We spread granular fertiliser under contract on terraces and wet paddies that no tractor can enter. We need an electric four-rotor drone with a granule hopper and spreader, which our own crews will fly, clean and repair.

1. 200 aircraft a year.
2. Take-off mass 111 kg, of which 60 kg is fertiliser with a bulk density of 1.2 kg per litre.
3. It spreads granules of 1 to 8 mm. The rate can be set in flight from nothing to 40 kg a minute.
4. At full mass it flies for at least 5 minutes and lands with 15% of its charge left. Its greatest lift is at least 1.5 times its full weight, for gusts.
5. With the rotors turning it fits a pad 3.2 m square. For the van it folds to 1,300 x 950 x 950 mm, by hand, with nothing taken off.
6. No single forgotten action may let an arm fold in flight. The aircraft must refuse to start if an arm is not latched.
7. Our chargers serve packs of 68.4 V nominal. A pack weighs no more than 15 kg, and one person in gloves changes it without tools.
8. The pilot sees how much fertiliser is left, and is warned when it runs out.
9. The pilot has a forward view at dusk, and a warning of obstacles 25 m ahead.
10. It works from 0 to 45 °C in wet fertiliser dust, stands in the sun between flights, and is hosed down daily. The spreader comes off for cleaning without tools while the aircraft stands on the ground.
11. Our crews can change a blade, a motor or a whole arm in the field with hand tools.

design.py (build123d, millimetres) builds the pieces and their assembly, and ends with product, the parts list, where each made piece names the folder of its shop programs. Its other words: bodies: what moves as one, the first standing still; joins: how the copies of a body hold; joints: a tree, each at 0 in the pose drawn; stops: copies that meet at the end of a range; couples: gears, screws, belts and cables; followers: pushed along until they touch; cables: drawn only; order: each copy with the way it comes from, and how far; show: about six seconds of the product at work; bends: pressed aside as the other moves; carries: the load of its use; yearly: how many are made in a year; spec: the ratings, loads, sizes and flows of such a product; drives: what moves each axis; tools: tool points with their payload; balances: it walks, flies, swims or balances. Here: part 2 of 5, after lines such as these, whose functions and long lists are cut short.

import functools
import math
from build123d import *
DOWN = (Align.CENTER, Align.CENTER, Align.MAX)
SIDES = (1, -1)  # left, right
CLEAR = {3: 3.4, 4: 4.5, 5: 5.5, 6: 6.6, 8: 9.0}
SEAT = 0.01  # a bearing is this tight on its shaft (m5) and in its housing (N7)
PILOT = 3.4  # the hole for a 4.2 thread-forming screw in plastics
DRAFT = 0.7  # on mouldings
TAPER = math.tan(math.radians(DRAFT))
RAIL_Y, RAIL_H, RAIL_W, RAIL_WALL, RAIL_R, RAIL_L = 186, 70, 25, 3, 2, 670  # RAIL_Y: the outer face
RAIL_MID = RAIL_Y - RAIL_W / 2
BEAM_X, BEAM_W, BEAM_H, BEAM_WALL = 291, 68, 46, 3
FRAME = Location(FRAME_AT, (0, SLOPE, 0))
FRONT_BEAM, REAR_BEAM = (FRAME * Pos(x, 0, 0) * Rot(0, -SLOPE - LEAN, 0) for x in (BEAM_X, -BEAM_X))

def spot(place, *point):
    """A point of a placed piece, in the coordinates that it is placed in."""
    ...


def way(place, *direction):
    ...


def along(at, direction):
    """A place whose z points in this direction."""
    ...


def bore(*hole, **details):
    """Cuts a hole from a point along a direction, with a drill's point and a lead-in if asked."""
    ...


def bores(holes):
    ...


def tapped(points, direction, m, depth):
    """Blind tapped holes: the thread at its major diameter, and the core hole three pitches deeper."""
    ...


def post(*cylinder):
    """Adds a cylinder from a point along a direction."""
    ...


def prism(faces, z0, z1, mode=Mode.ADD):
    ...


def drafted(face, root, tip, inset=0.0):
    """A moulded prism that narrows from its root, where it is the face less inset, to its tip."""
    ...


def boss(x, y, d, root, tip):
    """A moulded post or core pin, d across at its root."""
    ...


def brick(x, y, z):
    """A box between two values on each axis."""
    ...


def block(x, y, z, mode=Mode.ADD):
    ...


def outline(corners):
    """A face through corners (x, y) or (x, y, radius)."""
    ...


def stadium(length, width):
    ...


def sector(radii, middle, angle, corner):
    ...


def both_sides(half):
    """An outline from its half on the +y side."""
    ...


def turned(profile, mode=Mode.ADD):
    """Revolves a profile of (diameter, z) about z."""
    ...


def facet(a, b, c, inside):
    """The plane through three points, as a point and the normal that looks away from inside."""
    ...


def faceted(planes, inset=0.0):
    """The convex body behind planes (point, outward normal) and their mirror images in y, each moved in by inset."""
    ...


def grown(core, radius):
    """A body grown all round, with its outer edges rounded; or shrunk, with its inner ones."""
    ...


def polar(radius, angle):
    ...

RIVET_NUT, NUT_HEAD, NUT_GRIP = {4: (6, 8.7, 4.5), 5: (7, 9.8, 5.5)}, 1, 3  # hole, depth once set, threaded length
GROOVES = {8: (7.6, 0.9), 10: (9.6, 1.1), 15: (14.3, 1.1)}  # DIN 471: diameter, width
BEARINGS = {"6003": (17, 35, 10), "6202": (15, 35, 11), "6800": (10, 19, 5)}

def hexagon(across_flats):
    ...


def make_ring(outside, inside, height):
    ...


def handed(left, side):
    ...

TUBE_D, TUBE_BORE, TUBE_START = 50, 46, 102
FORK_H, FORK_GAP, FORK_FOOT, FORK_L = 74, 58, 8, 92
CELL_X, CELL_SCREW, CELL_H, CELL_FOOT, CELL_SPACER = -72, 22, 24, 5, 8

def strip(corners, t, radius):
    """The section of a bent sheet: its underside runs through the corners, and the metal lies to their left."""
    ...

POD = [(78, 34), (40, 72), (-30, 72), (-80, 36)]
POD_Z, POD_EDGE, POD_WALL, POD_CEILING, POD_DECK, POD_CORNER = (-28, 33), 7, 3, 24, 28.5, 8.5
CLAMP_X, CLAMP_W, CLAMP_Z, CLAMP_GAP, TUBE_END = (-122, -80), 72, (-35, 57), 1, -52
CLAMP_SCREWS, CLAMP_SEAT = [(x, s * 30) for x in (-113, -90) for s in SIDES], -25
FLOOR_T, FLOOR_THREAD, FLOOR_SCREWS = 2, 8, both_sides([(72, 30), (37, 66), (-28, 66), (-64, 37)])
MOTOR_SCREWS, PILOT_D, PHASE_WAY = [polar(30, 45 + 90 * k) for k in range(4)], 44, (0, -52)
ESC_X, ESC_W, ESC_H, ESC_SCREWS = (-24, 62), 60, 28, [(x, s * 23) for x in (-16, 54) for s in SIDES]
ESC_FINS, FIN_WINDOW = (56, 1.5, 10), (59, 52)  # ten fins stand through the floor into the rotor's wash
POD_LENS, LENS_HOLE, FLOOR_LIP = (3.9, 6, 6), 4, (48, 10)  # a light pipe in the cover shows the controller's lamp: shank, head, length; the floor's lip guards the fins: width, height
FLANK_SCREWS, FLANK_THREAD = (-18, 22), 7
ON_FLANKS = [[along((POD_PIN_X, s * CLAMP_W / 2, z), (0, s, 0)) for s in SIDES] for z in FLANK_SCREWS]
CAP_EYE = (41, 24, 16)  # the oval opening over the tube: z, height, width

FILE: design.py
def clamp_section():
    """Across the tube (y, z)."""
    half, top = CLAMP_W / 2, CLAMP_Z[1]
    with BuildSketch() as section:
        add(outline([(-half, CLAMP_GAP / 2), (half, CLAMP_GAP / 2), (half, top - 14, 4), (half - 10, top, 4), (10 - half, top, 4), (-half, top - 14, 4)]))
        Circle(TUBE_D / 2, mode=Mode.SUBTRACT)
        with Locations((0, CAP_EYE[0])):
            SlotOverall(*CAP_EYE[1:], rotation=90, mode=Mode.SUBTRACT)
    return section.face()


CAP_X, CAP_GROOVE, CAP_THREAD = (CLAMP_X[0], CLAMP_X[1] - 1), (5, 12), 12


def make_clamp_cap():
    middle = sum(CAP_X) / 2
    with BuildPart() as cap:
        extrude(Plane.YZ.offset(CAP_X[0]) * clamp_section(), CAP_X[1] - CAP_X[0], dir=(1, 0, 0))
        block((middle - CAP_GROOVE[0] / 2, middle + CAP_GROOVE[0] / 2), (-CLAMP_W, CLAMP_W), (CLAMP_Z[1] - CAP_GROOVE[1], CLAMP_Z[1]), Mode.SUBTRACT)
        tapped([(x, y, CLAMP_GAP / 2) for x, y in CLAMP_SCREWS], (0, 0, 1), 5, CAP_THREAD)
        for flank in ON_FLANKS[1]:
            tapped([flank.position], way(flank, 0, 0, -1), 3, FLANK_THREAD)
    return cap.part


def floor_plate():
    """The flat of the pod's floor, with a relief at each end of the lip's bend."""
    end, half = POD[0][0], FLOOR_LIP[0] / 2 + FLOOR_T
    with BuildSketch() as plate:
        add(outline(both_sides([(x + (x < -70), y, 2) for x, y in POD])))
        add(outline(both_sides([(end + 1, half), (end - 2 * FLOOR_T - 0.5, half)])), mode=Mode.SUBTRACT)
        with Locations(*FLOOR_SCREWS, *ESC_SCREWS):
            Circle(CLEAR[3] / 2, mode=Mode.SUBTRACT)
        with Locations((sum(ESC_X) / 2, 0)):
            RectangleRounded(*FIN_WINDOW, 2, mode=Mode.SUBTRACT)
    return plate.face()


def make_pod_floor():
    (width, high), wall = FLOOR_LIP, POD[0][0] - FLOOR_T
    with BuildPart() as floor:
        extrude(floor_plate(), FLOOR_T)
        extrude(Plane.XZ * strip([(wall - 8, 0), (wall, 0), (wall, -high)], FLOOR_T, FLOOR_T), width / 2, both=True)
    return floor.part


def make_motor_controller():
    x0, x1 = ESC_X
    with BuildPart() as unit:
        block(ESC_X, (-ESC_W / 2, ESC_W / 2), (0, ESC_H))
        fillet(unit.edges().filter_by(Axis.Z), 4)
        for y, d in ((-11, 10), (0, 7), (11, 10)):  # keyed sockets: minus, signal, plus
            post((x0, y, 20), (-1, 0, 0), d, 4)
        for x in (-8, 0, 8):  # phase sockets
            post((x, ESC_W / 2, 14), (0, 1, 0), 7, 2)
        with Locations(((x0 + x1) / 2, 0)):
            with GridLocations(1, 5.3, 1, 10):
                Box(*ESC_FINS, align=DOWN)
        bores([((x, y, 0), (0, 0, 1), 3, 8) for x, y in ESC_SCREWS])
    return unit.part


# ---- Outrunner, in the pod's coordinates
BELL_D, BELL_BORE, BELL_Z, BELL_ROOF, BELL_BOSS_D, BELL_BOSS_Z = 130, 127, (36, 82), 75.5, 44, (75.5, 84)
STATOR_D, STATOR_BORE, STATOR_Z, SLOTS, POLES = 115, 76, (45, 70), 24, 28
MOTOR_BEARINGS_Z, SHAFT_D, JOURNAL_D, SEAT_D, SPIGOT_D, SPIGOT_TOP = (31, 60), 17, 15, 35, 16, 87
# The outer rings are shrunk into the warmed base: the fit stays tight to 85 C, and retaining compound holds them beyond; the bearings have C4 play for this.
# The lower bearing is fast on the shaft and bears the thrust; the upper one slides on it, and a wave washer preloads the pair with 60 N.
HOT_SEAT, BEARING_SPRING = 0.03, (SHAFT_D + 0.2, 22, 0.35, 1)  # the washer's inside, outside, thickness and fitted height
LOWER_SHOULDER, UPPER_FACE = (z + BEARINGS[size][2] for z, size in zip(MOTOR_BEARINGS_Z, ("6202", "6003")))
HUB_SCREW_X = 14  # two screws through hub and bell carry the torque, either way round
BASE_TROUGH = (46, 70, 45)  # inside, outside, floor
# With magnets and shaft, the bell is balanced to G6.3 in two planes: epoxy putty goes into a groove under the roof, and on the land inside the skirt
PUTTY_GROOVE = (126, 72.5, 75)  # diameter, from z, to z
# The bell's roof is a fan: air comes in under the skirt, rises through the stator's slots and the windows, and leaves under the cap, 9 l/s in hover
FAN_VANES, FAN_VANE_T, FAN_FLOOR, FAN_WINDOW_R, FAN_CORNER = 8, 6, 77.5, (27, 50), 4.2
BELL_CAP, BELL_CAP_SCREWS = (BELL_D - 6, BELL_BOSS_D + 1, 1), [polar(56, 90 * k) for k in range(4)]


def base_profile():
    deck, (low, top), upper = POD_Z[1], STATOR_Z, MOTOR_BEARINGS_Z[1]
    outside = [(PILOT_D - 1, deck - 3), (PILOT_D, deck - 2.5), (PILOT_D, deck), (82, deck), (82, low), (STATOR_BORE - 0.06, low), (STATOR_BORE - 0.06, top - 0.8), (STATOR_BORE - 1.66, top)]
    seat = SEAT_D - HOT_SEAT
    return outside + [(seat + 1, top), (seat, top - 0.5), (seat, upper), (31, upper), (31, LOWER_SHOULDER), (seat, LOWER_SHOULDER), (seat, deck - 2.5), (seat + 1, deck - 3)]


def make_motor_base():
    inside, outside, floor = BASE_TROUGH
    with BuildPart() as base:
        turned(base_profile())
        turned([(inside, floor), (outside, floor), (outside, STATOR_Z[1]), (inside, STATOR_Z[1])], Mode.SUBTRACT)
        bores([((x, y, POD_Z[1]), (0, 0, 1), 5, floor - POD_Z[1]) for x, y in MOTOR_SCREWS])
    return base.part


def bell_profile():
    (low, top), (under, boss) = BELL_Z, BELL_BOSS_Z
    outside = [(BELL_D, low), (BELL_D, top - 3), (BELL_D - 6, top), (BELL_BOSS_D, top), (BELL_BOSS_D, boss - 0.5), (BELL_BOSS_D - 1, boss), (SPIGOT_D, boss)]
    return outside + [(SPIGOT_D, under + 0.5), (SPIGOT_D + 1, under), (BELL_BORE - 4, BELL_ROOF), (BELL_BORE - 4, STATOR_Z[1] + 1), (BELL_BORE, STATOR_Z[1] + 1), (BELL_BORE, low + 0.5), (BELL_BORE + 1, low)]


def fan_ways(reach):
    """The rooms between the vanes, out to a radius."""
    with BuildSketch() as ways:
        Circle(reach)
        Circle(FAN_WINDOW_R[0], mode=Mode.SUBTRACT)
        with PolarLocations(reach, FAN_VANES):
            Rectangle(2 * reach, FAN_VANE_T, mode=Mode.SUBTRACT)
        fillet(ways.vertices(), FAN_CORNER)
    return list(ways.faces())


def make_motor_bell():
    with BuildPart() as bell:
        turned(bell_profile())
        turned([(d, z) for d, ends in ((BELL_BORE - 5, PUTTY_GROOVE[1:]), (PUTTY_GROOVE[0], PUTTY_GROOVE[:0:-1])) for z in ends], Mode.SUBTRACT)
        prism(fan_ways(BELL_D * 0.6), FAN_FLOOR, BELL_Z[1], Mode.SUBTRACT)
        prism(fan_ways(FAN_WINDOW_R[1]), BELL_ROOF, FAN_FLOOR, Mode.SUBTRACT)
        bores([((s * HUB_SCREW_X, 0, BELL_BOSS_Z[1]), (0, 0, -1), 5, BELL_BOSS_Z[1] - BELL_BOSS_Z[0]) for s in SIDES])
        bores([((x, y, BELL_Z[1]), (0, 0, -1), 3, BELL_Z[1] - BELL_ROOF) for x, y in BELL_CAP_SCREWS])
    return bell.part


def make_bell_cap():
    """Roofs the fan, and keeps rain out of its windows."""
    with BuildPart() as cap:
        add(make_ring(*BELL_CAP))
        bores([((x, y, 0), (0, 0, 1), CLEAR[3], BELL_CAP[2]) for x, y in BELL_CAP_SCREWS])
    return cap.part


SHAFT_END, SHAFT_GROOVE, SHAFT_COLLAR, SHAFT_THREAD = 28, GROOVES[JOURNAL_D], 22, 15


def make_motor_shaft():
    (groove, width), clip, collar = SHAFT_GROOVE, MOTOR_BEARINGS_Z[0], UPPER_FACE + BEARING_SPRING[3]
    tight, sliding, press = JOURNAL_D + SEAT, SHAFT_D - SEAT, SPIGOT_D + 0.04
    with BuildPart() as shaft:
        turned([(0, SHAFT_END), (JOURNAL_D - 1.2, SHAFT_END), (JOURNAL_D, SHAFT_END + 0.6), (JOURNAL_D, clip - width), (groove, clip - width), (groove, clip), (tight, clip), (tight, LOWER_SHOULDER),
                (sliding - 0.6, LOWER_SHOULDER), (sliding, LOWER_SHOULDER + 0.6), (sliding, collar), (SHAFT_COLLAR, collar), (SHAFT_COLLAR, BELL_BOSS_Z[0]), (press, BELL_BOSS_Z[0]),
                (press, SPIGOT_TOP - 0.8), (press - 1.6, SPIGOT_TOP), (0, SPIGOT_TOP)])
        tapped([(0, 0, SPIGOT_TOP)], (0, 0, -1), 6, SHAFT_THREAD)
    return shaft.part


def make_stator():
    low, top = STATOR_Z
    with BuildPart() as stator:
        with BuildSketch(Plane.XY.offset(low)):
            Circle(STATOR_D / 2)
            with PolarLocations(STATOR_D / 2 - 6, SLOTS, 180 / SLOTS):
                Rectangle(16, 2.5, mode=Mode.SUBTRACT)
            Circle(STATOR_BORE / 2, mode=Mode.SUBTRACT)
        extrude(amount=top - low)
        with BuildSketch(Plane.XY.offset(low - 4)):  # the coils' end turns
            with PolarLocations(STATOR_D / 2 - 8.5, SLOTS):
                Rectangle(12, 8)
        extrude(amount=top - low + 7.5)
    return stator.part


def make_magnet_ring():
    with BuildPart() as magnets:
        with BuildSketch(Plane.XY.offset(STATOR_Z[0] - 1)):
            Circle(BELL_BORE / 2 - 0.03)
            Circle(STATOR_D / 2 + 0.7, mode=Mode.SUBTRACT)
            with PolarLocations(STATOR_D / 2 + 1.5, POLES):
                Rectangle(4, 2.5, mode=Mode.SUBTRACT)
        extrude(amount=STATOR_Z[1] - STATOR_Z[0] + 2)
    return magnets.part


# ---- Propeller: two blades that swing between a hub and a top plate; x runs along the blades
PIVOT_X, PIVOT_D, HUB_W, JAW_T, PLATE_Z, BLADE_SWING = 37, 12, 28, 5, (110, 114), 90
ROOT_T, WAVE_H, WEAR_T = 10, 0.8, 1
JAW_Z = [PLATE_Z[0] - ROOT_T - WAVE_H - 2 * WEAR_T - below for below in (JAW_T, 0)]
HUB_WEB, HUB_HOLE = 14, 5.2  # the pockets in the hub's flanks are blind, so that its three screws clamp solid metal
HUB_POCKETS, HUB_POCKET_H = [(0, 103, 36), *((s * 10.5, 92, 18) for s in SIDES)], 7  # x, z, length
PIVOT_PILOT, PIVOT_HOLE, PIVOT_LEAD = 2.5, 6.3, 0.3
PIVOT_SLEEVE, PIVOT_BUSH = (PIVOT_D - 0.02, 6.2, PLATE_Z[0] - JAW_Z[1] + 2 * PIVOT_PILOT), (14, PIVOT_D + 0.04, ROOT_T)
BLADE_SPRING, WEAR_WASHER = (PIVOT_D + 0.2, 18, 0.2, WAVE_H), (24, PIVOT_D + 0.5, WEAR_T)
BLADE_Z = PLATE_Z[0] - WEAR_T - ROOT_T / 2
# The metal root bears 5.2 kN and up to 27 N m at 3200 rpm. It has no step: it runs on under the nylon at 70 MPa, and thins by a long ramp
ROOT_R, EYE_END, TANG_KNEE, TANG_TIP, TANG_RAMP = HUB_W / 2, 16, 56, (100, 10), (24, 4)  # the tip's x and width; where the ramp starts, and the tip's thickness
TANG_HOLES, TANG_HOLE_D = range(30, 75, 11), 6  # the nylon keys through the holes, at 18 MPa in shear
CUFF = [(EYE_END, 32, 13.2), (TANG_RAMP[0], 32, 13.2), (TANG_KNEE, 32, 10.4), (TANG_TIP[0], 15, 6.6), (104, 12, 3.4)]  # x, width, thickness of the nylon round the tang
# Blades are weighed for their moment and fitted in pairs within 15 g mm; epoxy putty in a pocket underneath trims the lighter one
TRIM_POCKET, TRIM_AT = (36, 8), (152, 0, -0.4)
SPACER_X = PIVOT_X - ROOT_R - 0.1  # the blade's neck meets it when folded
# A rotor lifts 280 N at 2500 rpm and 14.5 N m, and 460 N at 3200 rpm and 24 N m.
#              x, leading edge y, z, trailing edge y, z, thickness, camber; this one turns anticlockwise
BLADE_ROWS = [(22, 13, 0, -13, 0, 6, 0), (28, 13, 0, -13, 0, 6, 0), (128, 16, 4, -62, -20, 6, 3), (260, 16, 4, -47, -13, 6, 2.6), (400, 15, 3, -32, -8, 6, 1.9), (536, 14, 2.5, -18, -3.5, 4.2, 1)]
# The blade keeps its thickness far out, and a full nose and a thin tail put its mass centre at 36% of the chord.
# Even in warm, damp nylon the tip twists under 1 degree, and flutter begins only at 3700 rpm.
AEROFOIL = [(0.03, 0.76), (0.1, 0.99), (0.2, 1), (0.3, 1), (0.42, 0.94), (0.58, 0.54), (0.8, 0.1), (0.9, 0.04)]  # share of the chord, share of the thickness
TRAILING_EDGE = 0.8
BLADE_GATE = ((130, 136), (12, 16), (2.2, 5.8))  # a flat on the leading edge, where the mould is filled


def blade_skin(row):
    """The upper and lower face of a section, from the leading edge back, and the blunt trailing edge."""
    x, lead_y, lead_z, trail_y, trail_z, thick, camber = row
    lead, trail, up = Vector(x, lead_y, lead_z), Vector(x, trail_y, trail_z), Vector(0, 0, 1)
    heel = trail + Vector(0, 0.05, TRAILING_EDGE)
    skins = []
    for s, end in ((1, heel), (-1, trail)):
        points = [lead + (end - lead) * f + up * (4 * camber * f * (1 - f) + s * share * thick / 2) for f, share in AEROFOIL]
        skins.append(Edge.make_spline([lead, *points, end], parameters=[0, *(math.sqrt(f) for f, _ in AEROFOIL), 1]))
    return *skins, Edge.make_line(heel, trail)


@functools.cache
def make_blade_root():
    (tip, tip_w), (start, tip_t) = TANG_TIP, TANG_RAMP
    with BuildPart() as root:
        extrude(outline(both_sides([(tip, tip_w / 2, 3), (TANG_KNEE, ROOT_R), (-ROOT_R, ROOT_R, ROOT_R - 0.01)])), ROOT_T / 2, both=True)
        extrude(Plane.XZ * outline(both_sides([(tip, tip_t / 2), (start, ROOT_T / 2), (-HUB_W, ROOT_T / 2)])), HUB_W, both=True, mode=Mode.INTERSECT)
        bore((0, 0, ROOT_T / 2), (0, 0, -1), PIVOT_BUSH[0], ROOT_T, lead=PIVOT_LEAD)
        bores([((x, 0, -ROOT_T / 2), (0, 0, 1), TANG_HOLE_D, ROOT_T) for x in TANG_HOLES])
    return root.part


@functools.cache
def blade_body():
    """The nylon's outside."""
    section = lambda x, w, t: Wire.make_polygon([(x, s * (w - t * TAPER * abs(k)) / 2, s * k * t / 2) for s in SIDES for k in (-1, 0, 1)])
    with BuildPart() as body:
        add(Solid.make_loft([Wire(blade_skin(row)) for row in BLADE_ROWS], ruled=True))
        add(Solid.make_loft([section(*row) for row in CUFF], ruled=True))
        block(*BLADE_GATE)
        add(drafted(Pos(*TRIM_AT[:2]) * stadium(*TRIM_POCKET), -ROOT_T, TRIM_AT[2]), mode=Mode.SUBTRACT)
    return body.part


@functools.cache
def make_blade(hand=1):
    if hand < 0:
        return handed(make_blade(), hand)
    with BuildPart() as blade:
        add(blade_body())
        add(make_blade_root(), mode=Mode.SUBTRACT)
    return blade.part


def make_blade_hub():
    foot, (under, jaw) = BELL_BOSS_Z[1], JAW_Z
    with BuildPart() as hub:
        extrude(Plane.XY.offset(under) * stadium(2 * PIVOT_X + HUB_W, HUB_W), jaw - under)
        block((-SPACER_X, SPACER_X), (-HUB_W / 2, HUB_W / 2), (foot, PLATE_Z[0]))
        for s in SIDES:
            extrude([Plane.XZ.offset(s * HUB_WEB / 2) * Pos(x, z) * stadium(length, HUB_POCKET_H) for x, z, length in HUB_POCKETS], s * HUB_W, mode=Mode.SUBTRACT)
            bore((s * PIVOT_X, 0, under), (0, 0, 1), PIVOT_HOLE, jaw - under)
            bore((s * PIVOT_X, 0, jaw), (0, 0, -1), PIVOT_D, PIVOT_PILOT, lead=PIVOT_LEAD)
            bore((s * HUB_SCREW_X, 0, foot), (0, 0, 1), HUB_HOLE, PLATE_Z[0] - foot)
        bore((0, 0, foot), (0, 0, 1), CLEAR[6], PLATE_Z[0] - foot)
        bore((0, 0, foot), (0, 0, 1), SPIGOT_D + 0.1, SPIGOT_TOP - foot + 0.5, lead=0.4)
    return hub.part


def hub_plate_blank():
    with BuildSketch() as blank:
        add(stadium(2 * PIVOT_X + HUB_W, HUB_W))
        for x, d in ((0, CLEAR[6]), (PIVOT_X, PIVOT_HOLE), (-PIVOT_X, PIVOT_HOLE), (HUB_SCREW_X, CLEAR[5]), (-HUB_SCREW_X, CLEAR[5])):
            with Locations((x, 0)):
                Circle(d / 2, mode=Mode.SUBTRACT)
    return blank.face()


def make_hub_plate():
    with BuildPart() as plate:
        extrude(hub_plate_blank(), PLATE_Z[1] - PLATE_Z[0])
        for s in SIDES:
            bore((s * PIVOT_X, 0, 0), (0, 0, 1), PIVOT_D, PIVOT_PILOT, lead=PIVOT_LEAD)
    return plate.part


# ---- Hopper: rotomoulded, with a flat-sided head on the rails and a narrower trunk between them
HOPPER_Y, HOPPER_TOP, HOPPER_REAR, HOPPER_WALL, HOPPER_R, HOPPER_COVE = 189, 826, -78, 3, 7, 5
NECK_FRONT, NECK_CORNER, NECK_FRONT_Y = 238, 149, 108  # the eight-sided head under the lid
LEDGE_Z, BULGE_X, BULGE_Z, BULGE_CORNER = 790, 277, 735, (196, HOPPER_Y, 676)
SADDLE_T, SADDLE_END_T, STUD_FLANGE = 14, 8, (22, 2)
SHOULDER, STEP_X = RAIL_H / 2 + 18, -18  # underside of the head, and the end of its rear step, in frame coordinates
STEP = RAIL_H / 2 + CELL_SPACER + CELL_H + STUD_FLANGE[1] + SADDLE_T
TRUNK_Y, TRUNK_REAR, TRUNK_FRONT, TRUNK_FRONT_Y, TRUNK_CORNER = 150, -43, 238, 75, 172
TRUNK_FOOT, FRONT_FOOT, FUNNEL_Z, FUNNEL_R = 192, 222, 156, 92
CHIN_X, CHIN_Y, CHIN_Z = 249, 66, (238, 298)
OUTLET_X, OUTLET_D, OUTLET_Z = 95, 160, 136
RIBS_Z, RIB_OUT, RIB_CREST = range(285, 560, 90), 10, 24  # across the trunk's rear wall, which they keep from bulging; only their ends show
PANEL_DEPTH = 7
PANELS = [[(52, 470), (52, 343), (150, 366), (150, 452)], [(52, 320), (52, 281), (134, 254), (134, 342)], [(52, 254), (52, 206), (134, 206), (134, 226)]]
MOUTH = [(214, 98, 12), (139, 166, 12), (-36, 166, 12)]
RIM_SCREWS = both_sides([(226, 70), (186, 139), (100, 177), (0, 177), (-48, 75)])
# The hopper rests on three saddles, which are set in a jig and clamp its ledges against stainless strips
# HDPE grows six times as much as the frame: the left saddle has a hole for its cell's stud, the right one a slot, and the front one lies free on its cell.
SEATS = [FRAME * Pos(CELL_X, s * RAIL_MID, STEP) for s in SIDES] + [FRAME * Pos(236, 0, SHOULDER) * Rot(0, 0, 90)]  # on the hopper's underside
CELLS = [seat * Pos(0, 0, -SADDLE_T - STUD_FLANGE[1]) for seat in SEATS[:2]] + [SEATS[2] * Pos(0, 0, -SADDLE_END_T)]  # the load cells' tops
SADDLE_X, SADDLE_Y, SADDLE_BLOCK, SADDLE_NOSE = (-32, 47), (-18, 9.5), 14, 17  # of the left one, from its stud; the nose takes the thumb screw
SADDLE_BORE, SADDLE_LEAD, SADDLE_SLIDE = 14, 1, 2  # the slot lets the hopper grow and shrink by 45 K
FRONT_SADDLE, FRONT_SADDLE_Y = (170, 25, SADDLE_END_T), 5
STRIP, STRIP_PITCH = (72, 16, 3), 58
STRIPS = [seat * Pos(8, -s * 7, HOPPER_WALL) for seat, s in zip(SEATS, SIDES)] + [SEATS[2] * Pos(s * 48, FRONT_SADDLE_Y, HOPPER_WALL) for s in SIDES]
STUD_D, STUD_H, STUD_GROOVE, STUD_WAIST = 13.7, 10, (2, 6.6), 10
THUMB_X, THUMB_Z, THUMB_L = STUD_WAIST / 2 + 2.2, sum(STUD_GROOVE) / 2 - SADDLE_T, 20  # a thumb screw passes through the side of each stud's groove, and keeps the hopper on
NECK_ANGLES, KEY_ANGLE = (90, 210, 330), 270  # of the spreader's thumb screws and its key
NECK_NUTS = [Pos(OUTLET_X, 0, 144.5) * Rot(0, 0, angle) * Pos(OUTLET_D / 2, 0, 0) * Rot(0, 90, 0) for angle in NECK_ANGLES]
KEY_NOTCH = (5, 5.5)  # clocks the spreader
EMPTY_SENSOR = Location((TRUNK_REAR, 110, 225), (0, -90, 0))


def hopper_core(inset):
    """The hopper's outer shape with sharp edges, all faces moved in by inset."""
    middle, down = (OUTLET_X, 0, 700), tuple(way(FRAME, 0, 0, -1))
    walls = [((0, HOPPER_Y, 0), (0, 1, 0)), ((HOPPER_REAR, 0, 0), (-1, 0, 0)), ((HOPPER_REAR, HOPPER_Y - 18, 0), (-1, 1, 0)), (tuple(spot(FRAME, 0, 0, SHOULDER)), down)]
    neck_corner, bulge_edge = (NECK_CORNER, HOPPER_Y, LEDGE_Z), (BULGE_X, NECK_FRONT_Y, BULGE_Z)
    neck = faceted([*walls, ((0, 0, HOPPER_TOP), (0, 0, 1)), ((NECK_FRONT, 0, 0), (1, 0, 0)), facet(neck_corner, (NECK_FRONT, NECK_FRONT_Y, 0), (NECK_FRONT, NECK_FRONT_Y, 1), middle)], inset)
    bulge = faceted([*walls, ((0, 0, LEDGE_Z), (0, 0, 1)), ((BULGE_X, 0, 0), (1, 0, 0)), facet(BULGE_CORNER, bulge_edge, (BULGE_X, NECK_FRONT_Y, 0), middle),
                     facet((NECK_CORNER + 8, HOPPER_Y, LEDGE_Z), BULGE_CORNER, bulge_edge, middle), (bulge_edge, (2, 0, 1))], inset)
    step = FRAME * Pos(STEP_X + inset - 200, -200, STEP + inset - 200) * Solid.make_box(200, 400, 200)
    corner = Vector(TRUNK_Y - TRUNK_FRONT_Y, TRUNK_FRONT - TRUNK_CORNER, 0).normalized()
    trunk = faceted([((0, 0, BULGE_Z), (0, 0, 1)), ((0, TRUNK_Y, 0), (0, 1, 0)), ((TRUNK_REAR, 0, 0), (-1, 0, 0)), ((TRUNK_FRONT, 0, 0), (1, 0, 0)),
                     ((TRUNK_CORNER, TRUNK_Y, 0), tuple(corner)), ((0, 0, FUNNEL_Z), (0, 0, -1)),
                     ((0, TRUNK_Y, TRUNK_FOOT), (0, TRUNK_FOOT - FUNNEL_Z, FUNNEL_R - TRUNK_Y)),
                     ((TRUNK_REAR, 0, TRUNK_FOOT), (FUNNEL_Z - TRUNK_FOOT, 0, TRUNK_REAR - OUTLET_X + FUNNEL_R)),
                     ((TRUNK_FRONT, 0, FRONT_FOOT), (FRONT_FOOT - FUNNEL_Z, 0, OUTLET_X + FUNNEL_R - TRUNK_FRONT))], inset)
    chin = faceted([((OUTLET_X, 0, 0), (-1, 0, 0)), ((CHIN_X, 0, 0), (1, 0, 0)), ((CHIN_X, CHIN_Y, 0), (2, 3, 0)),
                    ((CHIN_X, 0, CHIN_Z[1]), (1, 0, 2)), ((CHIN_X, 0, CHIN_Z[0]), (1, 0, -1.4)), ((0, TRUNK_FRONT_Y + 4, 0), (0, 1, 0)), ((TRUNK_FRONT - 25, 0, 0), (-1, 0, 0))], inset)
    crest = TRUNK_REAR - RIB_OUT
    ribs = [faceted([((crest, 0, 0), (-1, 0, 0)), ((TRUNK_REAR + 25, 0, 0), (1, 0, 0)), ((0, TRUNK_Y, 0), (0, 1, 0)), *(((crest, 0, z + s * RIB_CREST / 2), (-1, 0, s)) for s in SIDES)], inset) for z in RIBS_Z]
    return (neck.fuse(bulge).cut(step)).fuse(trunk, chin, *ribs).clean().solid()


@functools.cache
def hopper_body(wall=0):
    """The closed moulding, or with a wall the room inside it."""
    with BuildPart() as body:
        add(grown(hopper_core(HOPPER_R), HOPPER_R + HOPPER_COVE))
        post((OUTLET_X, 0, FUNNEL_Z), (0, 0, -1), OUTLET_D + 2 * HOPPER_COVE, FUNNEL_Z - OUTLET_Z + 2 * HOPPER_WALL + HOPPER_COVE)
        add(grown(body.solid(), -HOPPER_COVE - wall), mode=Mode.REPLACE)
        levels = [(TRUNK_Y + 1, 1 + 0.45 * wall), (TRUNK_Y - PANEL_DEPTH, 0.5 * wall - 6)]
        rims = [outline([(x, z, 8) for x, z in panel]).outer_wire() for panel in PANELS]
        add([Solid.make_loft([Plane.XZ.offset(-side * (y - wall)) * rim.offset_2d(grow) for y, grow in levels], True) for rim in rims for side in SIDES], mode=Mode.SUBTRACT)
    return body.part


def strip_screws(place):
    return [spot(place, s * STRIP_PITCH / 2, 0, 0) for s in SIDES]


def saddle_screws(k):
    """Where the screws of a seat's strips pass through its saddle."""
    return [tuple(spot(SEATS[k].inverse(), *at))[:2] for place in (STRIPS[k:k + 1] if k < 2 else STRIPS[2:]) for at in strip_screws(place)]


def hopper_holes():
    holes = [((x, y, HOPPER_TOP), (0, 0, -1), RIVET_NUT[5][0]) for x, y in RIM_SCREWS] + [(EMPTY_SENSOR.position, (1, 0, 0), 12.2)]
    holes += [(nut.position, way(nut, 0, 0, -1), RIVET_NUT[4][0]) for nut in NECK_NUTS]
    holes += [(at, way(place, 0, 0, 1), CLEAR[5]) for place in STRIPS for at in strip_screws(place * Pos(0, 0, -HOPPER_WALL))]
    return [(Vector(at), Vector(direction), d, HOPPER_WALL + 1) for at, direction, d in holes]


def make_hopper():
    with BuildPart() as hopper:
        add(hopper_body())
        add(hopper_body(HOPPER_WALL), mode=Mode.SUBTRACT)
        split(bisect_by=Plane.XY.offset(OUTLET_Z))
        extrude(Plane.XY.offset(HOPPER_TOP) * outline(both_sides(MOUTH)), -HOPPER_WALL - 1, mode=Mode.SUBTRACT)
        add(Pos(OUTLET_X, 0, OUTLET_Z) * Rot(0, 0, KEY_ANGLE) * brick((0, OUTLET_D), (-KEY_NOTCH[0] / 2, KEY_NOTCH[0] / 2), (0, KEY_NOTCH[1])), mode=Mode.SUBTRACT)
        bores(hopper_holes())
    return hopper.part


# ---- Lid, on a rim that stiffens the mouth
LID_Z, LID_WALL, LID_ROOF, LID_EDGE, LID_NOTCH = (829.5, 859), 2.5, 3, 4, (-62, 58)
LID = [(NECK_FRONT + 2, NECK_FRONT_Y + 1), (NECK_CORNER + 1, HOPPER_Y), (-62, HOPPER_Y), (-80, 171), (-80, 82), LID_NOTCH]
LID_RECESS, RECESS_X, RECESS_Y, RECESS_DEPTH = (222, 62), 66, 92, 11
LID_PIN, LID_OPEN, LID_LUG_Y, LID_LUG_Z, LID_HOLE = (-69, 842.5), 105, (43.3, 47.7), (836, 849), 6.2
LID_HEM = [(LID_PIN[0], LID_Z[0]), (-81, 840), (-93, LID_Z[0])]  # raised behind the hinge
RIM_T, GASKET_T, RIM_EAR_Y, RIM_EAR_R, RIM_EAR_HOLE = 2, 3, 50, 6, 4.2
RIM_Z, FOAM_T = HOPPER_TOP + NUT_HEAD, 1.5  # the rivet nuts' heads leave the foam under the rim two thirds of its thickness
RIM_TOP = RIM_Z + RIM_T
SEAL_Z = RIM_TOP + GASKET_T - 1  # the lid's rib squeezes the foam by a third

RIM = [(236, 105, 8), (147, 184, 8), (-56, 184, 8), (-56, 126, 3), (-80, 126, 4), (-80, 96, 4), (-56, 96, 3), (-56, RIM_EAR_Y - 2 * RIM_T, 2), (LID_PIN[0] - RIM_EAR_R, RIM_EAR_Y - 2 * RIM_T)]
MAGNETS, MAGNET = [(230, y) for y in (40, 0, -40)], (12, 3)  # they land on the rim, and hold 14 N m against the foam's 6
LIP, LIP_AT = [(-1, 30), (14, 22, 6)], 0.6  # for the fingers, along the left front corner


@functools.cache
def lid_moulding():
    (low, top), (x, z) = LID_Z, LID_PIN
    plan, mouth, ceiling = outline(both_sides(LID)), outline(both_sides(MOUTH)), top - LID_ROOF
    (a, b), (c, d) = (size / 2 for size in LID_RECESS), (Vector(*corner) for corner in LID[:2])
    recess = outline(both_sides([(a, b - 12, 10), (a - 12, b, 10), (-a, b, 26)]))
    lip = Plane(c + (d - c) * LIP_AT, x_dir=(d - c).rotate(Axis.Z, -90), z_dir=(0, 0, 1)) * outline(both_sides(LIP))
    dish = lambda wall: [Solid.make_loft([Pos(RECESS_X, s * RECESS_Y, level - wall) * recess.outer_wire().offset_2d(grow + wall / 2 + 0.01) for level, grow in ((top, 0), (top - RECESS_DEPTH, -7))], True) for s in SIDES]
    lugs = [outline([(i, s * LID_LUG_Y[j]) for i, j in ((LID_NOTCH[0] + 1.5, 0), (LID_NOTCH[0] + 1.5, 1), (x - 6, 1), (x - 6, 0))]) for s in SIDES]
    room = drafted(plan, low, ceiling, LID_WALL)
    with BuildPart() as lid:
        add(drafted(plan, low, top))
        chamfer(lid.edges().group_by(Axis.Z)[-1], LID_EDGE)
        add(room.chamfer(LID_EDGE - 2, None, room.edges().group_by(Axis.Z)[-1]), mode=Mode.SUBTRACT)
        add(drafted(mouth, ceiling, SEAL_Z, -2.4).cut(drafted(mouth, SEAL_Z, ceiling, -0.2)))
        add([*dish(LID_ROOF), *(boss(i, j, MAGNET[0] + 5, ceiling, low) for i, j in MAGNETS)])
        add([*dish(0), *(boss(i, j, MAGNET[0] - 1, low, ceiling) for i, j in MAGNETS)], mode=Mode.SUBTRACT)
        bores([((i, j, RIM_TOP), (0, 0, 1), MAGNET[0] + 0.2, MAGNET[1]) for i, j in MAGNETS])
        extrude(Plane.XZ * outline(LID_HEM), HOPPER_Y + 1, both=True, mode=Mode.SUBTRACT)
        add([drafted(lip, low, low + LID_ROOF), *(drafted(lug, *LID_LUG_Z) for lug in lugs)])
    return lid.part


def make_lid():
    with BuildPart() as lid:
        add(lid_moulding())
        bores([((LID_PIN[0], s * LID_LUG_Y[0], LID_PIN[1]), (0, s, 0), LID_HOLE, LID_LUG_Y[1] - LID_LUG_Y[0]) for s in SIDES])
    return lid.part


def rim_plate():
    """Magnetic stainless steel, screwed to the hopper's top; the open lid lies on its two tongues."""
    with BuildSketch() as plate:
        add(outline(both_sides(RIM)))
        add(outline(both_sides(MOUTH)), mode=Mode.SUBTRACT)
        with Locations(*RIM_SCREWS):
            Circle(CLEAR[5] / 2, mode=Mode.SUBTRACT)
    return plate.face()


def make_rim():
    (x, z), r = LID_PIN, RIM_EAR_R
    with BuildPart() as rim:
        extrude(Plane.YZ.offset(x - r) * strip([(-RIM_EAR_Y, z + r), (-RIM_EAR_Y, RIM_Z), (RIM_EAR_Y, RIM_Z), (RIM_EAR_Y, z + r)], RIM_T, RIM_T), 2 * r, dir=(1, 0, 0))
        fillet(rim.edges().filter_by(Axis.Y).group_by(Axis.Z)[-1], r - 0.5)
        prism(rim_plate(), RIM_Z, RIM_TOP)
        bore((x, -RIM_EAR_Y, z), (0, 1, 0), RIM_EAR_HOLE, 2 * RIM_EAR_Y)
    return rim.part


def make_mouth_gasket(thick):
    mouth = outline(both_sides(MOUTH)).outer_wire()
    with BuildPart() as gasket:
        extrude(Face(mouth.offset_2d(4), [mouth.offset_2d(-1)]), thick, dir=(0, 0, 1))
    return gasket.part


def saddle_slot(side):
    """The left saddle's hole, or the right one's slot."""
    with BuildSketch() as slot:
        if side > 0:
            Circle(SADDLE_BORE / 2)
        else:
            SlotCenterToCenter(2 * SADDLE_SLIDE, SADDLE_BORE, rotation=90)
    return slot.face()


def make_saddle(side):
    """The hopper's underside is at z = 0."""
    (x0, x1), (y0, y1) = SADDLE_X, SADDLE_Y
    plan = [(x0, y0, 3), (x1, y0, 3), (x1, y1, 3), (SADDLE_BLOCK, y1, 4.2), (SADDLE_BLOCK, SADDLE_NOSE), (0, SADDLE_NOSE), (0, y1, 4.2), (x0, y1, 3)]
    with BuildPart() as saddle:
        prism(outline([(x, side * y, *r) for x, y, *r in plan]), -SADDLE_T, 0)
        for s in SIDES:
            block((s * (SADDLE_BLOCK + 1), s * 2 * x1), (-2 * y0, 2 * y0), (-SADDLE_T, -SADDLE_END_T), Mode.SUBTRACT)
        prism(saddle_slot(side), -SADDLE_T, 0, Mode.SUBTRACT)
        chamfer(saddle.faces().sort_by(Axis.Z)[0].inner_wires()[0].edges(), SADDLE_LEAD)
        tapped([(THUMB_X, side * SADDLE_NOSE, THUMB_Z)], (0, -side, 0), 4, THUMB_L + 2)
        bores([((x, y, 0), (0, 0, -1), CLEAR[5], SADDLE_END_T) for x, y in saddle_screws(side < 0)])
    return saddle.part


def make_front_saddle():
    with BuildPart() as saddle:
        with Locations((0, FRONT_SADDLE_Y)):
            Box(*FRONT_SADDLE, align=DOWN)
        bores([((x, y, 0), (0, 0, -1), CLEAR[5], SADDLE_END_T) for x, y in saddle_screws(2)])
    return saddle.part


def make_backing_strip():
    with BuildPart() as backing:
        extrude(stadium(*STRIP[:2]), STRIP[2])
        bores([(at, (0, 0, 1), 5, STRIP[2]) for at in strip_screws(Location())])
    return backing.part


def make_cell_stud():
    """The saddle rests on its flange, at z = 0."""
    (low, high), (flange, thick) = STUD_GROOVE, STUD_FLANGE
    with BuildPart() as stud:
        turned([(6.2, -thick), (flange, -thick), (flange, 0), (STUD_D, 0), (STUD_D, low), (STUD_WAIST, low), (STUD_WAIST, high), (STUD_D, high), (STUD_D, high + 1), (STUD_D - 3, STUD_H), (6.2, STUD_H)])
    return stud.part


def make_load_cell():
    """Its top is at z = 0."""
    with BuildPart() as cell:
        extrude(Plane.XY.offset(-CELL_H) * stadium(2 * CELL_SCREW + 16, 20), CELL_FOOT)
        turned([(0, -CELL_H), (20, -CELL_H), (20, 0), (0, 0)])
        bores([((0, 0, 0), (0, 0, -1), 6, 14), *(((s * CELL_SCREW, 0, -CELL_H), (0, 0, 1), CLEAR[5], CELL_FOOT) for s in SIDES)])
    return cell.part


CELL_BRACKET_W, CELL_BRACKET_T, CELL_BRACKET_WEB, CELL_BRACKET_LIP, CELL_BRACKET_SCREWS = 56, 10, 5, 7, [(s * 18, 2) for s in SIDES]  # the screws' y and z
FRONT_CELL_FOOT = FRONT_BEAM.inverse() * CELLS[2] * Pos(0, 0, -CELL_H)


def make_cell_bracket():
    """In the front crossbeam's coordinates."""
    face, top, back = -BEAM_W / 2, BEAM_H / 2, -BEAM_W / 2 - CELL_BRACKET_WEB
    seat = lambda x, below=0: (x, Axis((x, 0, 0), (0, 0, 1)).intersect(Plane(FRONT_CELL_FOOT).offset(-below)).Z)
    end, lip = spot(FRONT_CELL_FOOT, 0, 11, 0).X, face + CELL_BRACKET_LIP
    side_view = [(face, 5 - top), (face, top, 3.2), (lip, top), seat(lip), seat(end), seat(end, CELL_BRACKET_T), (*seat(back, CELL_BRACKET_T), 6.2), (back, 5 - top)]
    with BuildPart() as bracket:
        extrude(Plane.XZ * outline(side_view), CELL_BRACKET_W / 2, both=True)
        tapped([spot(FRONT_CELL_FOOT, s * CELL_SCREW, 0, 0) for s in SIDES], way(FRONT_CELL_FOOT, 0, 0, -1), 5, CELL_BRACKET_T + 2)
        bores([((face, y, z), (-1, 0, 0), CLEAR[5], CELL_BRACKET_WEB) for y, z in CELL_BRACKET_SCREWS])
    return bracket.part


def make_empty_sensor():
    with BuildPart() as sensor:
        extrude(hexagon(17), 4)
        turned([(0, -12), (12, -12), (12, 26), (7, 30), (0, 30)])
    return sensor.part


def make_panel_nut(d, flats):
    with BuildPart() as nut:
        extrude(hexagon(flats), 4)
        bore((0, 0, 0), (0, 0, 1), d, 4)
    return nut.part


# ---- Nose cover: a raised spine between sloping shoulders, cut to facets in front and below
COVER_Y, COVER_WALL, ANTENNA_SEAT = 189.5, 2.5, 4
#            x  crown  spine edge  spine foot  shoulder at the side
NOSE_ROWS = [(180, 670, 130, 666, 141, 630, 594), (245, 672, 130, 668, 141, 633, 583), (305, 670, 128, 665, 139, 631, 572), (365, 652, 119, 645, 132, 615, 560),
             (415, 620, 103, 612, 120, 588, 534), (457, 571, 79, 564, 97, 548, 486), (494, 500, 45, 496, 55, 490, 428)]
NOSE_TIP, NOSE_CHEEK, NOSE_SHOULDER, NOSE_CHIN = (486, 0, 500), (470, 133, 507), (384, 189, 502), (387, 165, 429)
NOSE_RAKE, FLOOR_RAKE = 15, 12
NOSE_FLOOR = Location((473, 0, 449), (0, -FLOOR_RAKE, 0))
CAMERA = Location(NOSE_TIP, (0, 90 + NOSE_RAKE, 0)) * Pos(25, 0, 0) * Rot(0, 0, 90)
CAMERA_FACE, CAMERA_DEPTH, CAMERA_SCREW, LAMP_Y = (106, 32), 38, 17, 33
MAST, MAST_D, MAST_SCREWS = (398, 0, 655), 68, [polar(24, a) for a in (0, 120, 240)]
HOOD_SCREW, HOOD_EAR_Y, HOOD_SEAT_Y, HOOD_POCKET = (284, 649), 124.3, 130, (268, 638)  # through the spine's wall into the tray's ears
NOSE_PULL = way(FRONT_BEAM, 1, 0, 0)  # the cover leaves its mould, and the frame, this way
NOSE_GATE = Vector(NOSE_TIP) - NOSE_PULL  # a narrow land for the sprue
RADAR_FIX, RADAR_LEAD, RADAR_LEAD_D = [(-68, s * 20) for s in SIDES], (-68, 0), 17  # in the floor's coordinates


def nose_section(row, wall):
    x, crown, edge_y, edge_z, foot_y, foot_z, side_z = row
    x, drop, far = x - 0.8 * wall, Vector(0, 0, -wall), COVER_Y + 8
    point = lambda y, z: Vector(x, y, z) + drop
    fall = lambda y: foot_z + (side_z - foot_z) * (y - foot_y) / (COVER_Y - foot_y)
    edge, foot, belly = edge_y - wall, foot_y - wall, (foot_y + far) / 2
    edges = [Edge.make_three_point_arc(point(-edge, edge_z), point(0, crown), point(edge, edge_z)), Edge.make_line((x, far, 380), (x, -far, 380))]
    for s in SIDES:
        edges += [Edge.make_line(point(s * edge, edge_z), point(s * foot, foot_z)), Edge.make_line(point(s * far, fall(far) - 1), (x, s * far, 380)),
                  Edge.make_three_point_arc(point(s * foot, foot_z), point(s * belly, fall(belly) + 2), point(s * far, fall(far) - 1))]
    return Wire(edges)


@functools.cache
def nose_body(wall=0):
    middle, rake, (x, z) = (300, 0, 520), math.tan(math.radians(NOSE_RAKE)), HOOD_POCKET
    planes = [((NOSE_SHOULDER[0], COVER_Y, 0), (TAPER, 1, 0)), (NOSE_TIP, (1, 0, -rake)), (NOSE_CHEEK, (1, 0.2, -rake)), facet(NOSE_CHEEK, NOSE_SHOULDER, (*NOSE_SHOULDER[:2], 0), middle),
              facet(NOSE_CHEEK, NOSE_SHOULDER, NOSE_CHIN, middle), facet((384, COVER_Y, 497), (334, COVER_Y + 0.6, 489), NOSE_CHIN, middle),
              (tuple(NOSE_FLOOR.position), tuple(way(NOSE_FLOOR, 0, 0, -1))), (tuple(NOSE_GATE), tuple(NOSE_PULL))]
    mast_r = MAST_D / 2 - wall
    flanks = [Edge.make_line(polar(mast_r, s * (90 - DRAFT)), (-60, s * (mast_r + 60 * TAPER))) for s in SIDES]  # faired into the crown
    mast = Pos(MAST[0], 0) * Face(Wire([*flanks, Edge.make_three_point_arc(flanks[1] @ 0, (mast_r, 0), flanks[0] @ 0), Edge.make_line(flanks[0] @ 1, flanks[1] @ 1)]))
    pocket = Pos(HOOD_SCREW[0], HOOD_SEAT_Y - wall, 0) * Rot(0, 0, -DRAFT) * brick((x - HOOD_SCREW[0] - wall, 120), (0, 60), (z - wall, z + 60))  # runs out forward
    with BuildPart() as body:
        add(Solid.make_loft([nose_section(row, wall) for row in NOSE_ROWS]))
        add(faceted(planes, wall), mode=Mode.INTERSECT)
        prism(mast, 560, MAST[2] - ANTENNA_SEAT * bool(wall))
        add([handed(pocket, side) for side in SIDES], mode=Mode.SUBTRACT)
    return body.part


def nose_openings():
    """Toward the hopper, which hangs free on its load cells; over the rails and forks; for the camera."""
    gap = 3
    behind = [(BULGE_X + gap, NECK_FRONT_Y + 1), (BULGE_CORNER[0] - 10 + gap, HOPPER_Y + 11), (100, HOPPER_Y + 11)]
    cheek = [(100, 380), (100, 563), (250, 570, 20), (356, 567, 14), (375, 536, 15), (375, 484, 8), (338, 458, 8), (338, 380)]
    window = Pos(NOSE_PULL * 2) * CAMERA * stadium(CAMERA_FACE[0] + 1.5, CAMERA_FACE[1] + 2.8)
    return [Solid.extrude(outline(both_sides(behind)), (0, 0, 800)), Solid.extrude(Plane.XZ.offset(-200) * outline(cheek), (0, -400, 0)), Solid.extrude(window, NOSE_PULL * -8)]


def nose_holes():
    up = way(NOSE_FLOOR, 0, 0, 1)
    holes = [((HOOD_SCREW[0], s * (HOOD_SEAT_Y + 0.2), HOOD_SCREW[1]), (0, -s, 0), CLEAR[5]) for s in SIDES] + [(spot(NOSE_FLOOR, x, y, 0), up, CLEAR[4]) for x, y in RADAR_FIX]
    holes += [(spot(NOSE_FLOOR, *RADAR_LEAD), up, RADAR_LEAD_D), (MAST, (0, 0, -1), 14), *(((MAST[0] + x, y, MAST[2]), (0, 0, -1), CLEAR[3]) for x, y in MAST_SCREWS)]
    holes += [(Axis((MAST[0] + x, y, 0), (0, 0, 1)).intersect(Plane(NOSE_FLOOR)) - (0, 0, 1), (0, 0, 1), 7) for x, y in MAST_SCREWS]  # for the antenna's screws and their driver
    return [(Vector(at), Vector(direction), d, ANTENNA_SEAT + 1) for at, direction, d in holes]


def make_nose_cover():
    with BuildPart() as cover:
        add(nose_body())
        add(nose_body(COVER_WALL), mode=Mode.SUBTRACT)
        add(nose_openings(), mode=Mode.SUBTRACT)
        bores(nose_holes())
    return cover.part


# ---- Tail cover: two shoulders that reach forward past the battery, and a hump between them
TAIL_REAR, TAIL_FRONT, TAIL_TOP, TAIL_EAVE, TAIL_R = -412, -120, 690, 668, 8
HUMP_REAR, HUMP_Y, HUMP_TOP = -424, 98, 722
TAIL_HEM = ((-364, 636), (-142, 617))
BAY_Y, BAY_X, BAY_HEM, PLUG_BAY_Y, PLUG_BAY_X = 148, -240, 655, 63, -276  # the opening for the battery and its plug
AERIALS, AERIAL_D, AERIAL_SCREWS = [(-291, s * 140, 698) for s in SIDES], 58, [polar(15, a) for a in (0, 120, 240)]
TAIL_SIDE_SCREW, TAIL_REAR_SCREWS = (-196, RAIL_Y, 630), [(HUMP_REAR, s * 40, 654) for s in SIDES]  # into the rail, and into the tray's flange


@functools.cache
def tail_body(wall=0):
    level, floor = TAIL_SIDE_SCREW[2], ((0, 0, 560), (0, 0, -1))
    upright = lambda x, y, i, j, z=level: ((x, y, z), (i, j, TAPER * math.hypot(i, j)))
    shoulders = [floor, upright(0, COVER_Y, 0, 1), ((0, 0, TAIL_TOP), (0, 0, 1)), ((0, COVER_Y, TAIL_EAVE + 2), (0, 1, 1.8)), upright(TAIL_REAR, 0, -1, 0),
                 upright(-365, COVER_Y, -1, 1), upright(TAIL_FRONT, 0, 1, 0), ((-225, 0, TAIL_TOP), (1, 0, 4.5)), ((-235, COVER_Y, TAIL_EAVE), (0.3, 0.7, 1)), upright(TAIL_FRONT - 18, COVER_Y, 1, 1)]
    hump = [((0, 0, 570), (0, 0, -1)), ((0, HUMP_Y, TAIL_TOP), (0, 3, 1)), ((0, 0, HUMP_TOP), (0, 0, 1)), upright(HUMP_REAR, 0, -1, 0, TAIL_REAR_SCREWS[0][2]), ((HUMP_REAR, 0, TAIL_TOP), (-1, 0, 1)),
            upright(PLUG_BAY_X + 14, 0, 1, 0), ((PLUG_BAY_X - 20, 0, HUMP_TOP), (1, 0, 2))]
    bay = faceted([((BAY_X, 0, BAY_HEM), (-1, 0, -TAPER)), ((0, BAY_Y, BAY_HEM), (0, 1, -TAPER))], -wall)
    sunken_panel = brick((-380 - wall, -320 + wall), (-50 - wall, 50 + wall), (HUMP_TOP - 3 - wall, 800))
    with BuildPart() as body:
        add([grown(faceted(planes, TAIL_R), TAIL_R - wall) for planes in (shoulders, hump)])
        add([boss(x, y, AERIAL_D - 2 * wall, 670, z - ANTENNA_SEAT * bool(wall)) for x, y, z in AERIALS])
        add([bay, sunken_panel], mode=Mode.SUBTRACT)
    return body.part


def tail_openings():
    """Under the hem, and round the plug, the tray and the guides, the rails and the forks."""
    (x0, z0), (x1, z1) = TAIL_HEM
    rail_top = (tuple(spot(FRAME, 0, 0, RAIL_H / 2 + 1)), tuple(way(FRAME, 0, 0, 1)))
    fork = Plane.XZ.offset(-200) * outline([(-FORK_L / 2 - 14, -10), (FORK_L / 2 + 14, -10), (FORK_L / 2 + 4, FORK_H / 2 + 1), (-FORK_L / 2 - 4, FORK_H / 2 + 1)])
    return [faceted([((x0, 0, z0), (z0 - z1, 0, x1 - x0))]), faceted([((PLUG_BAY_X, 0, HUMP_TOP), (-1, 0, TAPER)), ((0, PLUG_BAY_Y, HUMP_TOP), (0, 1, TAPER))]),
            faceted([((BAY_X - 10, 0, 0), (-1, 0, 0)), ((0, BAY_Y + 6, BAY_HEM), (0, 1, TAPER)), ((0, 0, BAY_HEM), (0, 0, 1))]),
            faceted([rail_top, ((BAY_X, 0, 0), (-1, 0, 0)), ((0, RAIL_Y + 0.6, 640), (0, 1, TAPER))]), REAR_BEAM * Solid.extrude(fork, (0, -400, 0))]


def tail_pads():
    """Bear on the rails under the side screws."""
    x, y, z = TAIL_SIDE_SCREW
    pad = outline([(x - 7, y - 0.2), (x + 7, y - 0.2), (x + 7, y + 2.5), (x - 7, y + 2.5)])
    return [handed(drafted(pad, z + 32, z - 6).intersect(tail_body(1)).solid(), side) for side in SIDES]


def tail_holes():
    x, y, z = TAIL_SIDE_SCREW
    holes = [((x, s * (COVER_Y + 0.1), z), (0, -s, 0), CLEAR[5]) for s in SIDES] + [(Vector(at) - (0.1, 0, 0), (1, 0, 0), CLEAR[4]) for at in TAIL_REAR_SCREWS]
    holes += [(aerial, (0, 0, -1), 12) for aerial in AERIALS] + [((i + u, j + v, k), (0, 0, -1), CLEAR[3]) for i, j, k in AERIALS for u, v in AERIAL_SCREWS]
    return [(Vector(at), Vector(direction), d, ANTENNA_SEAT + 1) for at, direction, d in holes]


def make_tail_cover():
    with BuildPart() as cover:
        add(tail_body())
        add(tail_body(COVER_WALL), mode=Mode.SUBTRACT)
        for opening in tail_openings():
            add(opening, mode=Mode.SUBTRACT)
        add(tail_pads())
        bores(tail_holes())
    return cover.part


# ---- Spreader, about its own upright axis
SPREADER = Pos(OUTLET_X, 0, 0)
CASE_R, CASE_WALL, CASE_Z, DECK_T, BOSS_D, SPACER_BORE = 104, 3.4, (82, 130), 3, 8.6, 17.2
DRIVE_BAY = [(0, -36), (-209, -36, 18), (-209, 90, 18), (0, 90)]
FLOOR_Z, PAD_D = (79, 81), 6.2  # pads round the screws stop on the floor when the foam is squeezed by a third
# Wide open, the windows pass 50 kg of 3 mm granules a minute, which ask 2 N m of the disc at 1500 rpm
WINDOW_R, WINDOW_ANGLE, GATE_OPEN, GATE_R, GATE_T, GATE_Z, TOWER_D, TOWER_TOP = (48, 76), 44, 60, 82, 2, 130.1, 26.4, 152
GATE_MODULE, GATE_TEETH, GATE_PINION_TEETH, SECTOR_TEETH, SERVO_ANGLE = 2, 96, 24, 21, 153
SERVO = Pos(*polar(GATE_MODULE * (GATE_TEETH + GATE_PINION_TEETH) / 2, SERVO_ANGLE), 115)
SERVO_SCREWS, SERVO_EAR_T, SPLINE_D, SPLINE_TOP = [(x, s * 5) for x in (-34.85, 14.65) for s in SIDES], 2.5, 5.9, 15.4
SPLINE_DEPTH, SPLINE_PLAY, GATE_BACKLASH, GATE_PINION_HUB, GATE_PINION_Z = 0.25, 0.03, 0.3, 13, (12, 15.3, 17.3)  # the pinion's hub, and its teeth
COLLAR_WALL, COLLAR_TOP, COLLAR_REAR, COLLAR_ROOM, NECK_PLAY, PINION_SCREW_ROOM = 8.5, 154, -140, 132.8, 1.2, (8, 134.5)
COLLAR_BORE = OUTLET_D + 2 * NECK_PLAY
COLLAR_LIP, COLLAR_LEAD, NECK_SEAL_Z = 167, 1.5, 152.5  # the neck's seal lies round the lip
NECK_SEAL, SERVO_SEAL = (COLLAR_BORE + 2 * COLLAR_WALL, COLLAR_LIP + 0.2, 5), (20, 13.2, 3)  # foam rings: outside, inside, thickness; squeezed to 3.5 and 2
# Three stems pass through the collar and seat on the neck's nuts; they bring their thumb screws out from under the hopper
NECK_STEM, STEM_THREADS, COLLAR_HOLE = (7, 70), (12, 10), 7.3  # diameter and length; male and female thread
NUT_RELIEF = (60, COLLAR_BORE / 2 + NUT_HEAD + 0.3)  # scallops in the bore leave the nuts' heads the neck's own play: diameter, and radius at the floor
KEY_PIN, ON_KEY = (4, 12), Rot(0, 0, KEY_ANGLE) * along((COLLAR_BORE / 2 + COLLAR_WALL, 0, OUTLET_Z + 3), (-1, 0, 0))
# A felt ring wipes the gate, with 1.5 N m of drag, and keeps fines from its teeth; the gear room is open at both ends and at the pinion, to drain and be hosed through
WIPER, WIPER_Z = (161, OUTLET_D - 2 * HOPPER_WALL + 1, 2), GATE_Z + GATE_T + 1.7  # outside, inside, thickness; its seat
GEAR_ROOM, DRAIN_ANGLE, PINION_DRAIN = 158, 12, 20
COLLAR_FIX = [*(polar(94, a) for a in (60, 0, -60, -120)), (-132, -26), (-132, 14)]
FLOOR_SCREWS_SPREADER = [*(polar(98.5, a) for a in (90, 30, -30, -90, -145)), (-112, -30.5), (-200, -27), (-200, 81), (-75, 84.5)]
GUARD_R, GUARD_T, GUARD_TOP, GUARD_FLAT, GUARD_KNEE, GUARD_HEM, GUARD_RIBS = 210, 2.5, CASE_Z[1] - DECK_T, 122, (205, 97), 87, 12
GUARD_SCREWS = [polar(114, a) for a in (105, 45, -15, -75, -135)]
AGITATOR_BEARINGS_Z, SEAL_Z_SPREADER = (124, 138), 145
HOUSING, AGITATOR_SPACER = BEARINGS["6800"][1] - 0.06, (13, 10.1, AGITATOR_BEARINGS_Z[1] - AGITATOR_BEARINGS_Z[0] - 5)  # the seats are bored after moulding
AGITATOR, AGITATOR_Z, AGITATOR_T, AGITATOR_W, AGITATOR_R = [(-62, -19), (-44, 0), (42, 0), (62, 7)], 156, 3, 18, 4.5
SPREADER_DROP = 33  # takes the agitator out of the neck, 9 mm before the disc's motor meets the ground; the spreader then slides out to the rear
DRIVE_FLATS, DRIVE_PLAY, LOWER_SQUARE, AGITATOR_THREAD, LARGE_WASHER = 8, 0.1, (104, 122), 8, (15, 5.3, 1.2)  # the shaft is square at both ends
WORM_WHEEL = (30, 104, 112)  # diameter, underside and top, inside the gearbox; its teeth are left out
GEARBOX, GEARBOX_OUTPUT, GEARBOX_LUGS, GEARBOX_LUG_Z = ((-38, 20), (-20, 20), (95.5, 121.5)), 16, [(x, s * 25) for x in (-30, 12) for s in SIDES], (112, 115)
DISC_R, DISC_Z, VANES, VANE_START, VANE_TOP = 125, (53, 56), 6, 50, 68
DISC_MOTOR_D, DISC_STATOR, DISC_SPIGOT, DISC_BELL_Z, DISC_FLANGE = 76, (66, 46), (40, 92), (42, 72.5), (98, 4)  # diameter, and lower end, upper end or thickness
DISC_MOTOR_SCREWS, DISC_SCREWS = [polar(29, 45 + 90 * k) for k in range(4)], [polar(44, 30 + 60 * k) for k in range(VANES)]
GATE_PINION_TURN = SERVO_ANGLE + 180 / GATE_PINION_TEETH
BOX_FRONT, BOX_Z, BOX_TOP, BOX_WALL, BOX_FOOT = -145, 131, 190, 2.5, 3
BOX_SCREWS = [(-152.5, 26), (-201.5, 26), (-152.5, 82.5), (-152.5, -28.5)]
PAYLOAD_BOARD, PAYLOAD_BOARD_SIZE, PAYLOAD_BOARD_SCREWS = Pos(-180, 58, 138), (40, 48), [(-15, -19), (15, 19), (-15, 19), (15, -19)]
CONVERTER_SIZE, CONVERTER_SCREWS, CONVERTER_EAR = (36, 44, 18), [(0, s * 26) for s in SIDES], 3
PAYLOAD_CONVERTER, BOX_SOCKETS = Pos(-178, -1, PAYLOAD_BOARD.position.Z), [Pos(-177, y, BOX_TOP) for y in (-2, 58)]  # for the supply, and the empty sensor
DECK_WAYS, DECK_WAY_D = {"disc": (-153.5, 2), "agitator": (-153.5, 42), "servo": (-153.5, 58)}, 9


def case_plan(grow=0.0):
    with BuildSketch() as plan:
        Circle(CASE_R + grow)
        add(outline([(x - grow * (x < 0), y + grow * math.copysign(1, y), *(v + grow for v in r)) for x, y, *r in DRIVE_BAY]))
        fillet([v for v in plan.vertices() if abs(math.hypot(v.X, v.Y) - CASE_R - grow) < 0.01 and v.X < 0], 12 - grow)
    return plan.face()


def windows(turn=0, grow=0.0):
    faces = [sector(WINDOW_R, turn + s * 90, WINDOW_ANGLE, 4) for s in SIDES]
    return [Face(face.outer_wire().offset_2d(grow)) for face in faces] if grow else faces


def make_spreader_case():
    low, top = CASE_Z
    deck, (lower, upper), lugs = top - DECK_T, AGITATOR_BEARINGS_Z, GEARBOX_LUG_Z[1]
    servo = [tuple(spot(SERVO, x, y, SERVO_EAR_T)) for x, y in SERVO_SCREWS]
    electrics = [tuple(spot(place, x, y, 0)) for place, points in ((PAYLOAD_BOARD, PAYLOAD_BOARD_SCREWS), (PAYLOAD_CONVERTER, CONVERTER_SCREWS)) for x, y in points]
    splay = TAPER * (deck - low)
    with BuildPart() as case:
        add(drafted(case_plan(), deck, low))
        add(drafted(case_plan(), low, deck, CASE_WALL - splay), mode=Mode.SUBTRACT)
        prism([case_plan(), sector((CASE_R - 2, GUARD_FLAT - 1), -15, 262, 1)], deck, top)  # the flange carries the guard
        add([drafted(chute, deck, low, -CASE_WALL) for chute in windows()])
        add([drafted(chute, low, deck, -splay) for chute in windows()], mode=Mode.SUBTRACT)
        prism(windows(), deck, top, Mode.SUBTRACT)
        add([boss(0, 0, TOWER_D, deck, TOWER_TOP), boss(0, 0, TOWER_D, deck, lower), *(boss(x, y, BOSS_D + 0.4, deck, lugs) for x, y in GEARBOX_LUGS),
             *(boss(x, y, BOSS_D + 1.2, deck, low) for x, y in FLOOR_SCREWS_SPREADER), *(boss(x, y, BOSS_D, top, top + 11) for x, y in GUARD_SCREWS),
             *(boss(x, y, BOSS_D, deck, top - 14) for x, y in COLLAR_FIX + BOX_SCREWS), *(boss(x, y, 7, deck, z) for x, y, z in servo), *(boss(x, y, 6.5, top, z) for x, y, z in electrics)])
        add([boss(x, y, PAD_D, low, FLOOR_Z[1]) for x, y in FLOOR_SCREWS_SPREADER])
        turned([(0, lower), (HOUSING, lower), (HOUSING, lower + 5), (SPACER_BORE + 0.3, lower + 5), (SPACER_BORE, upper), (HOUSING, upper), (HOUSING, upper + 5), (21, upper + 5), (21, SEAL_Z_SPREADER), (22, SEAL_Z_SPREADER),
                (22, TOWER_TOP - 0.6), (23, TOWER_TOP), (0, TOWER_TOP)], Mode.SUBTRACT)
        pilots = [(FLOOR_SCREWS_SPREADER, FLOOR_Z[1], low + 14), (GUARD_SCREWS, deck, deck + 12), (COLLAR_FIX + BOX_SCREWS, top, top - 12), (GEARBOX_LUGS, lugs, deck)]
        add([*(boss(x, y, 5.4, top, low + 17) for x, y in FLOOR_SCREWS_SPREADER), *(boss(x, y, PILOT + 0.1, *span) for places, *span in pilots for x, y in places),
             *(boss(x, y, 2.5, z, z + 9 * s) for places, s in ((servo, 1), (electrics, -1)) for x, y, z in places)], mode=Mode.SUBTRACT)
        bores([((SERVO.position.X, SERVO.position.Y, deck), (0, 0, 1), 15, DECK_T), *(((x, y, deck), (0, 0, 1), DECK_WAY_D, DECK_T) for x, y in DECK_WAYS.values())])
    return case.part


def make_case_floor():
    """Carries the disc's motor, and spreads its heat."""
    with BuildPart() as floor:
        with BuildSketch(Plane.XY.offset(FLOOR_Z[0])):
            add(case_plan())
            add(windows(grow=0.6), mode=Mode.SUBTRACT)
            Circle(DISC_SPIGOT[0] / 2 + 0.1, mode=Mode.SUBTRACT)
            with Locations(*FLOOR_SCREWS_SPREADER, *DISC_MOTOR_SCREWS):
                Circle(CLEAR[4] / 2, mode=Mode.SUBTRACT)
        extrude(amount=FLOOR_Z[1] - FLOOR_Z[0])
    return floor.part


def make_case_gasket():
    with BuildPart() as gasket:
        with BuildSketch():
            add(case_plan())
            add(case_plan(-13), mode=Mode.SUBTRACT)
            add(windows(grow=5))
            with Locations((0, 86), (0, -86)):
                Rectangle(80, 20)
            add(windows(grow=0.6), mode=Mode.SUBTRACT)
            with Locations(*FLOOR_SCREWS_SPREADER):
                Circle(PAD_D / 2 + 0.15, mode=Mode.SUBTRACT)
        extrude(amount=FOAM_T)
    return gasket.part
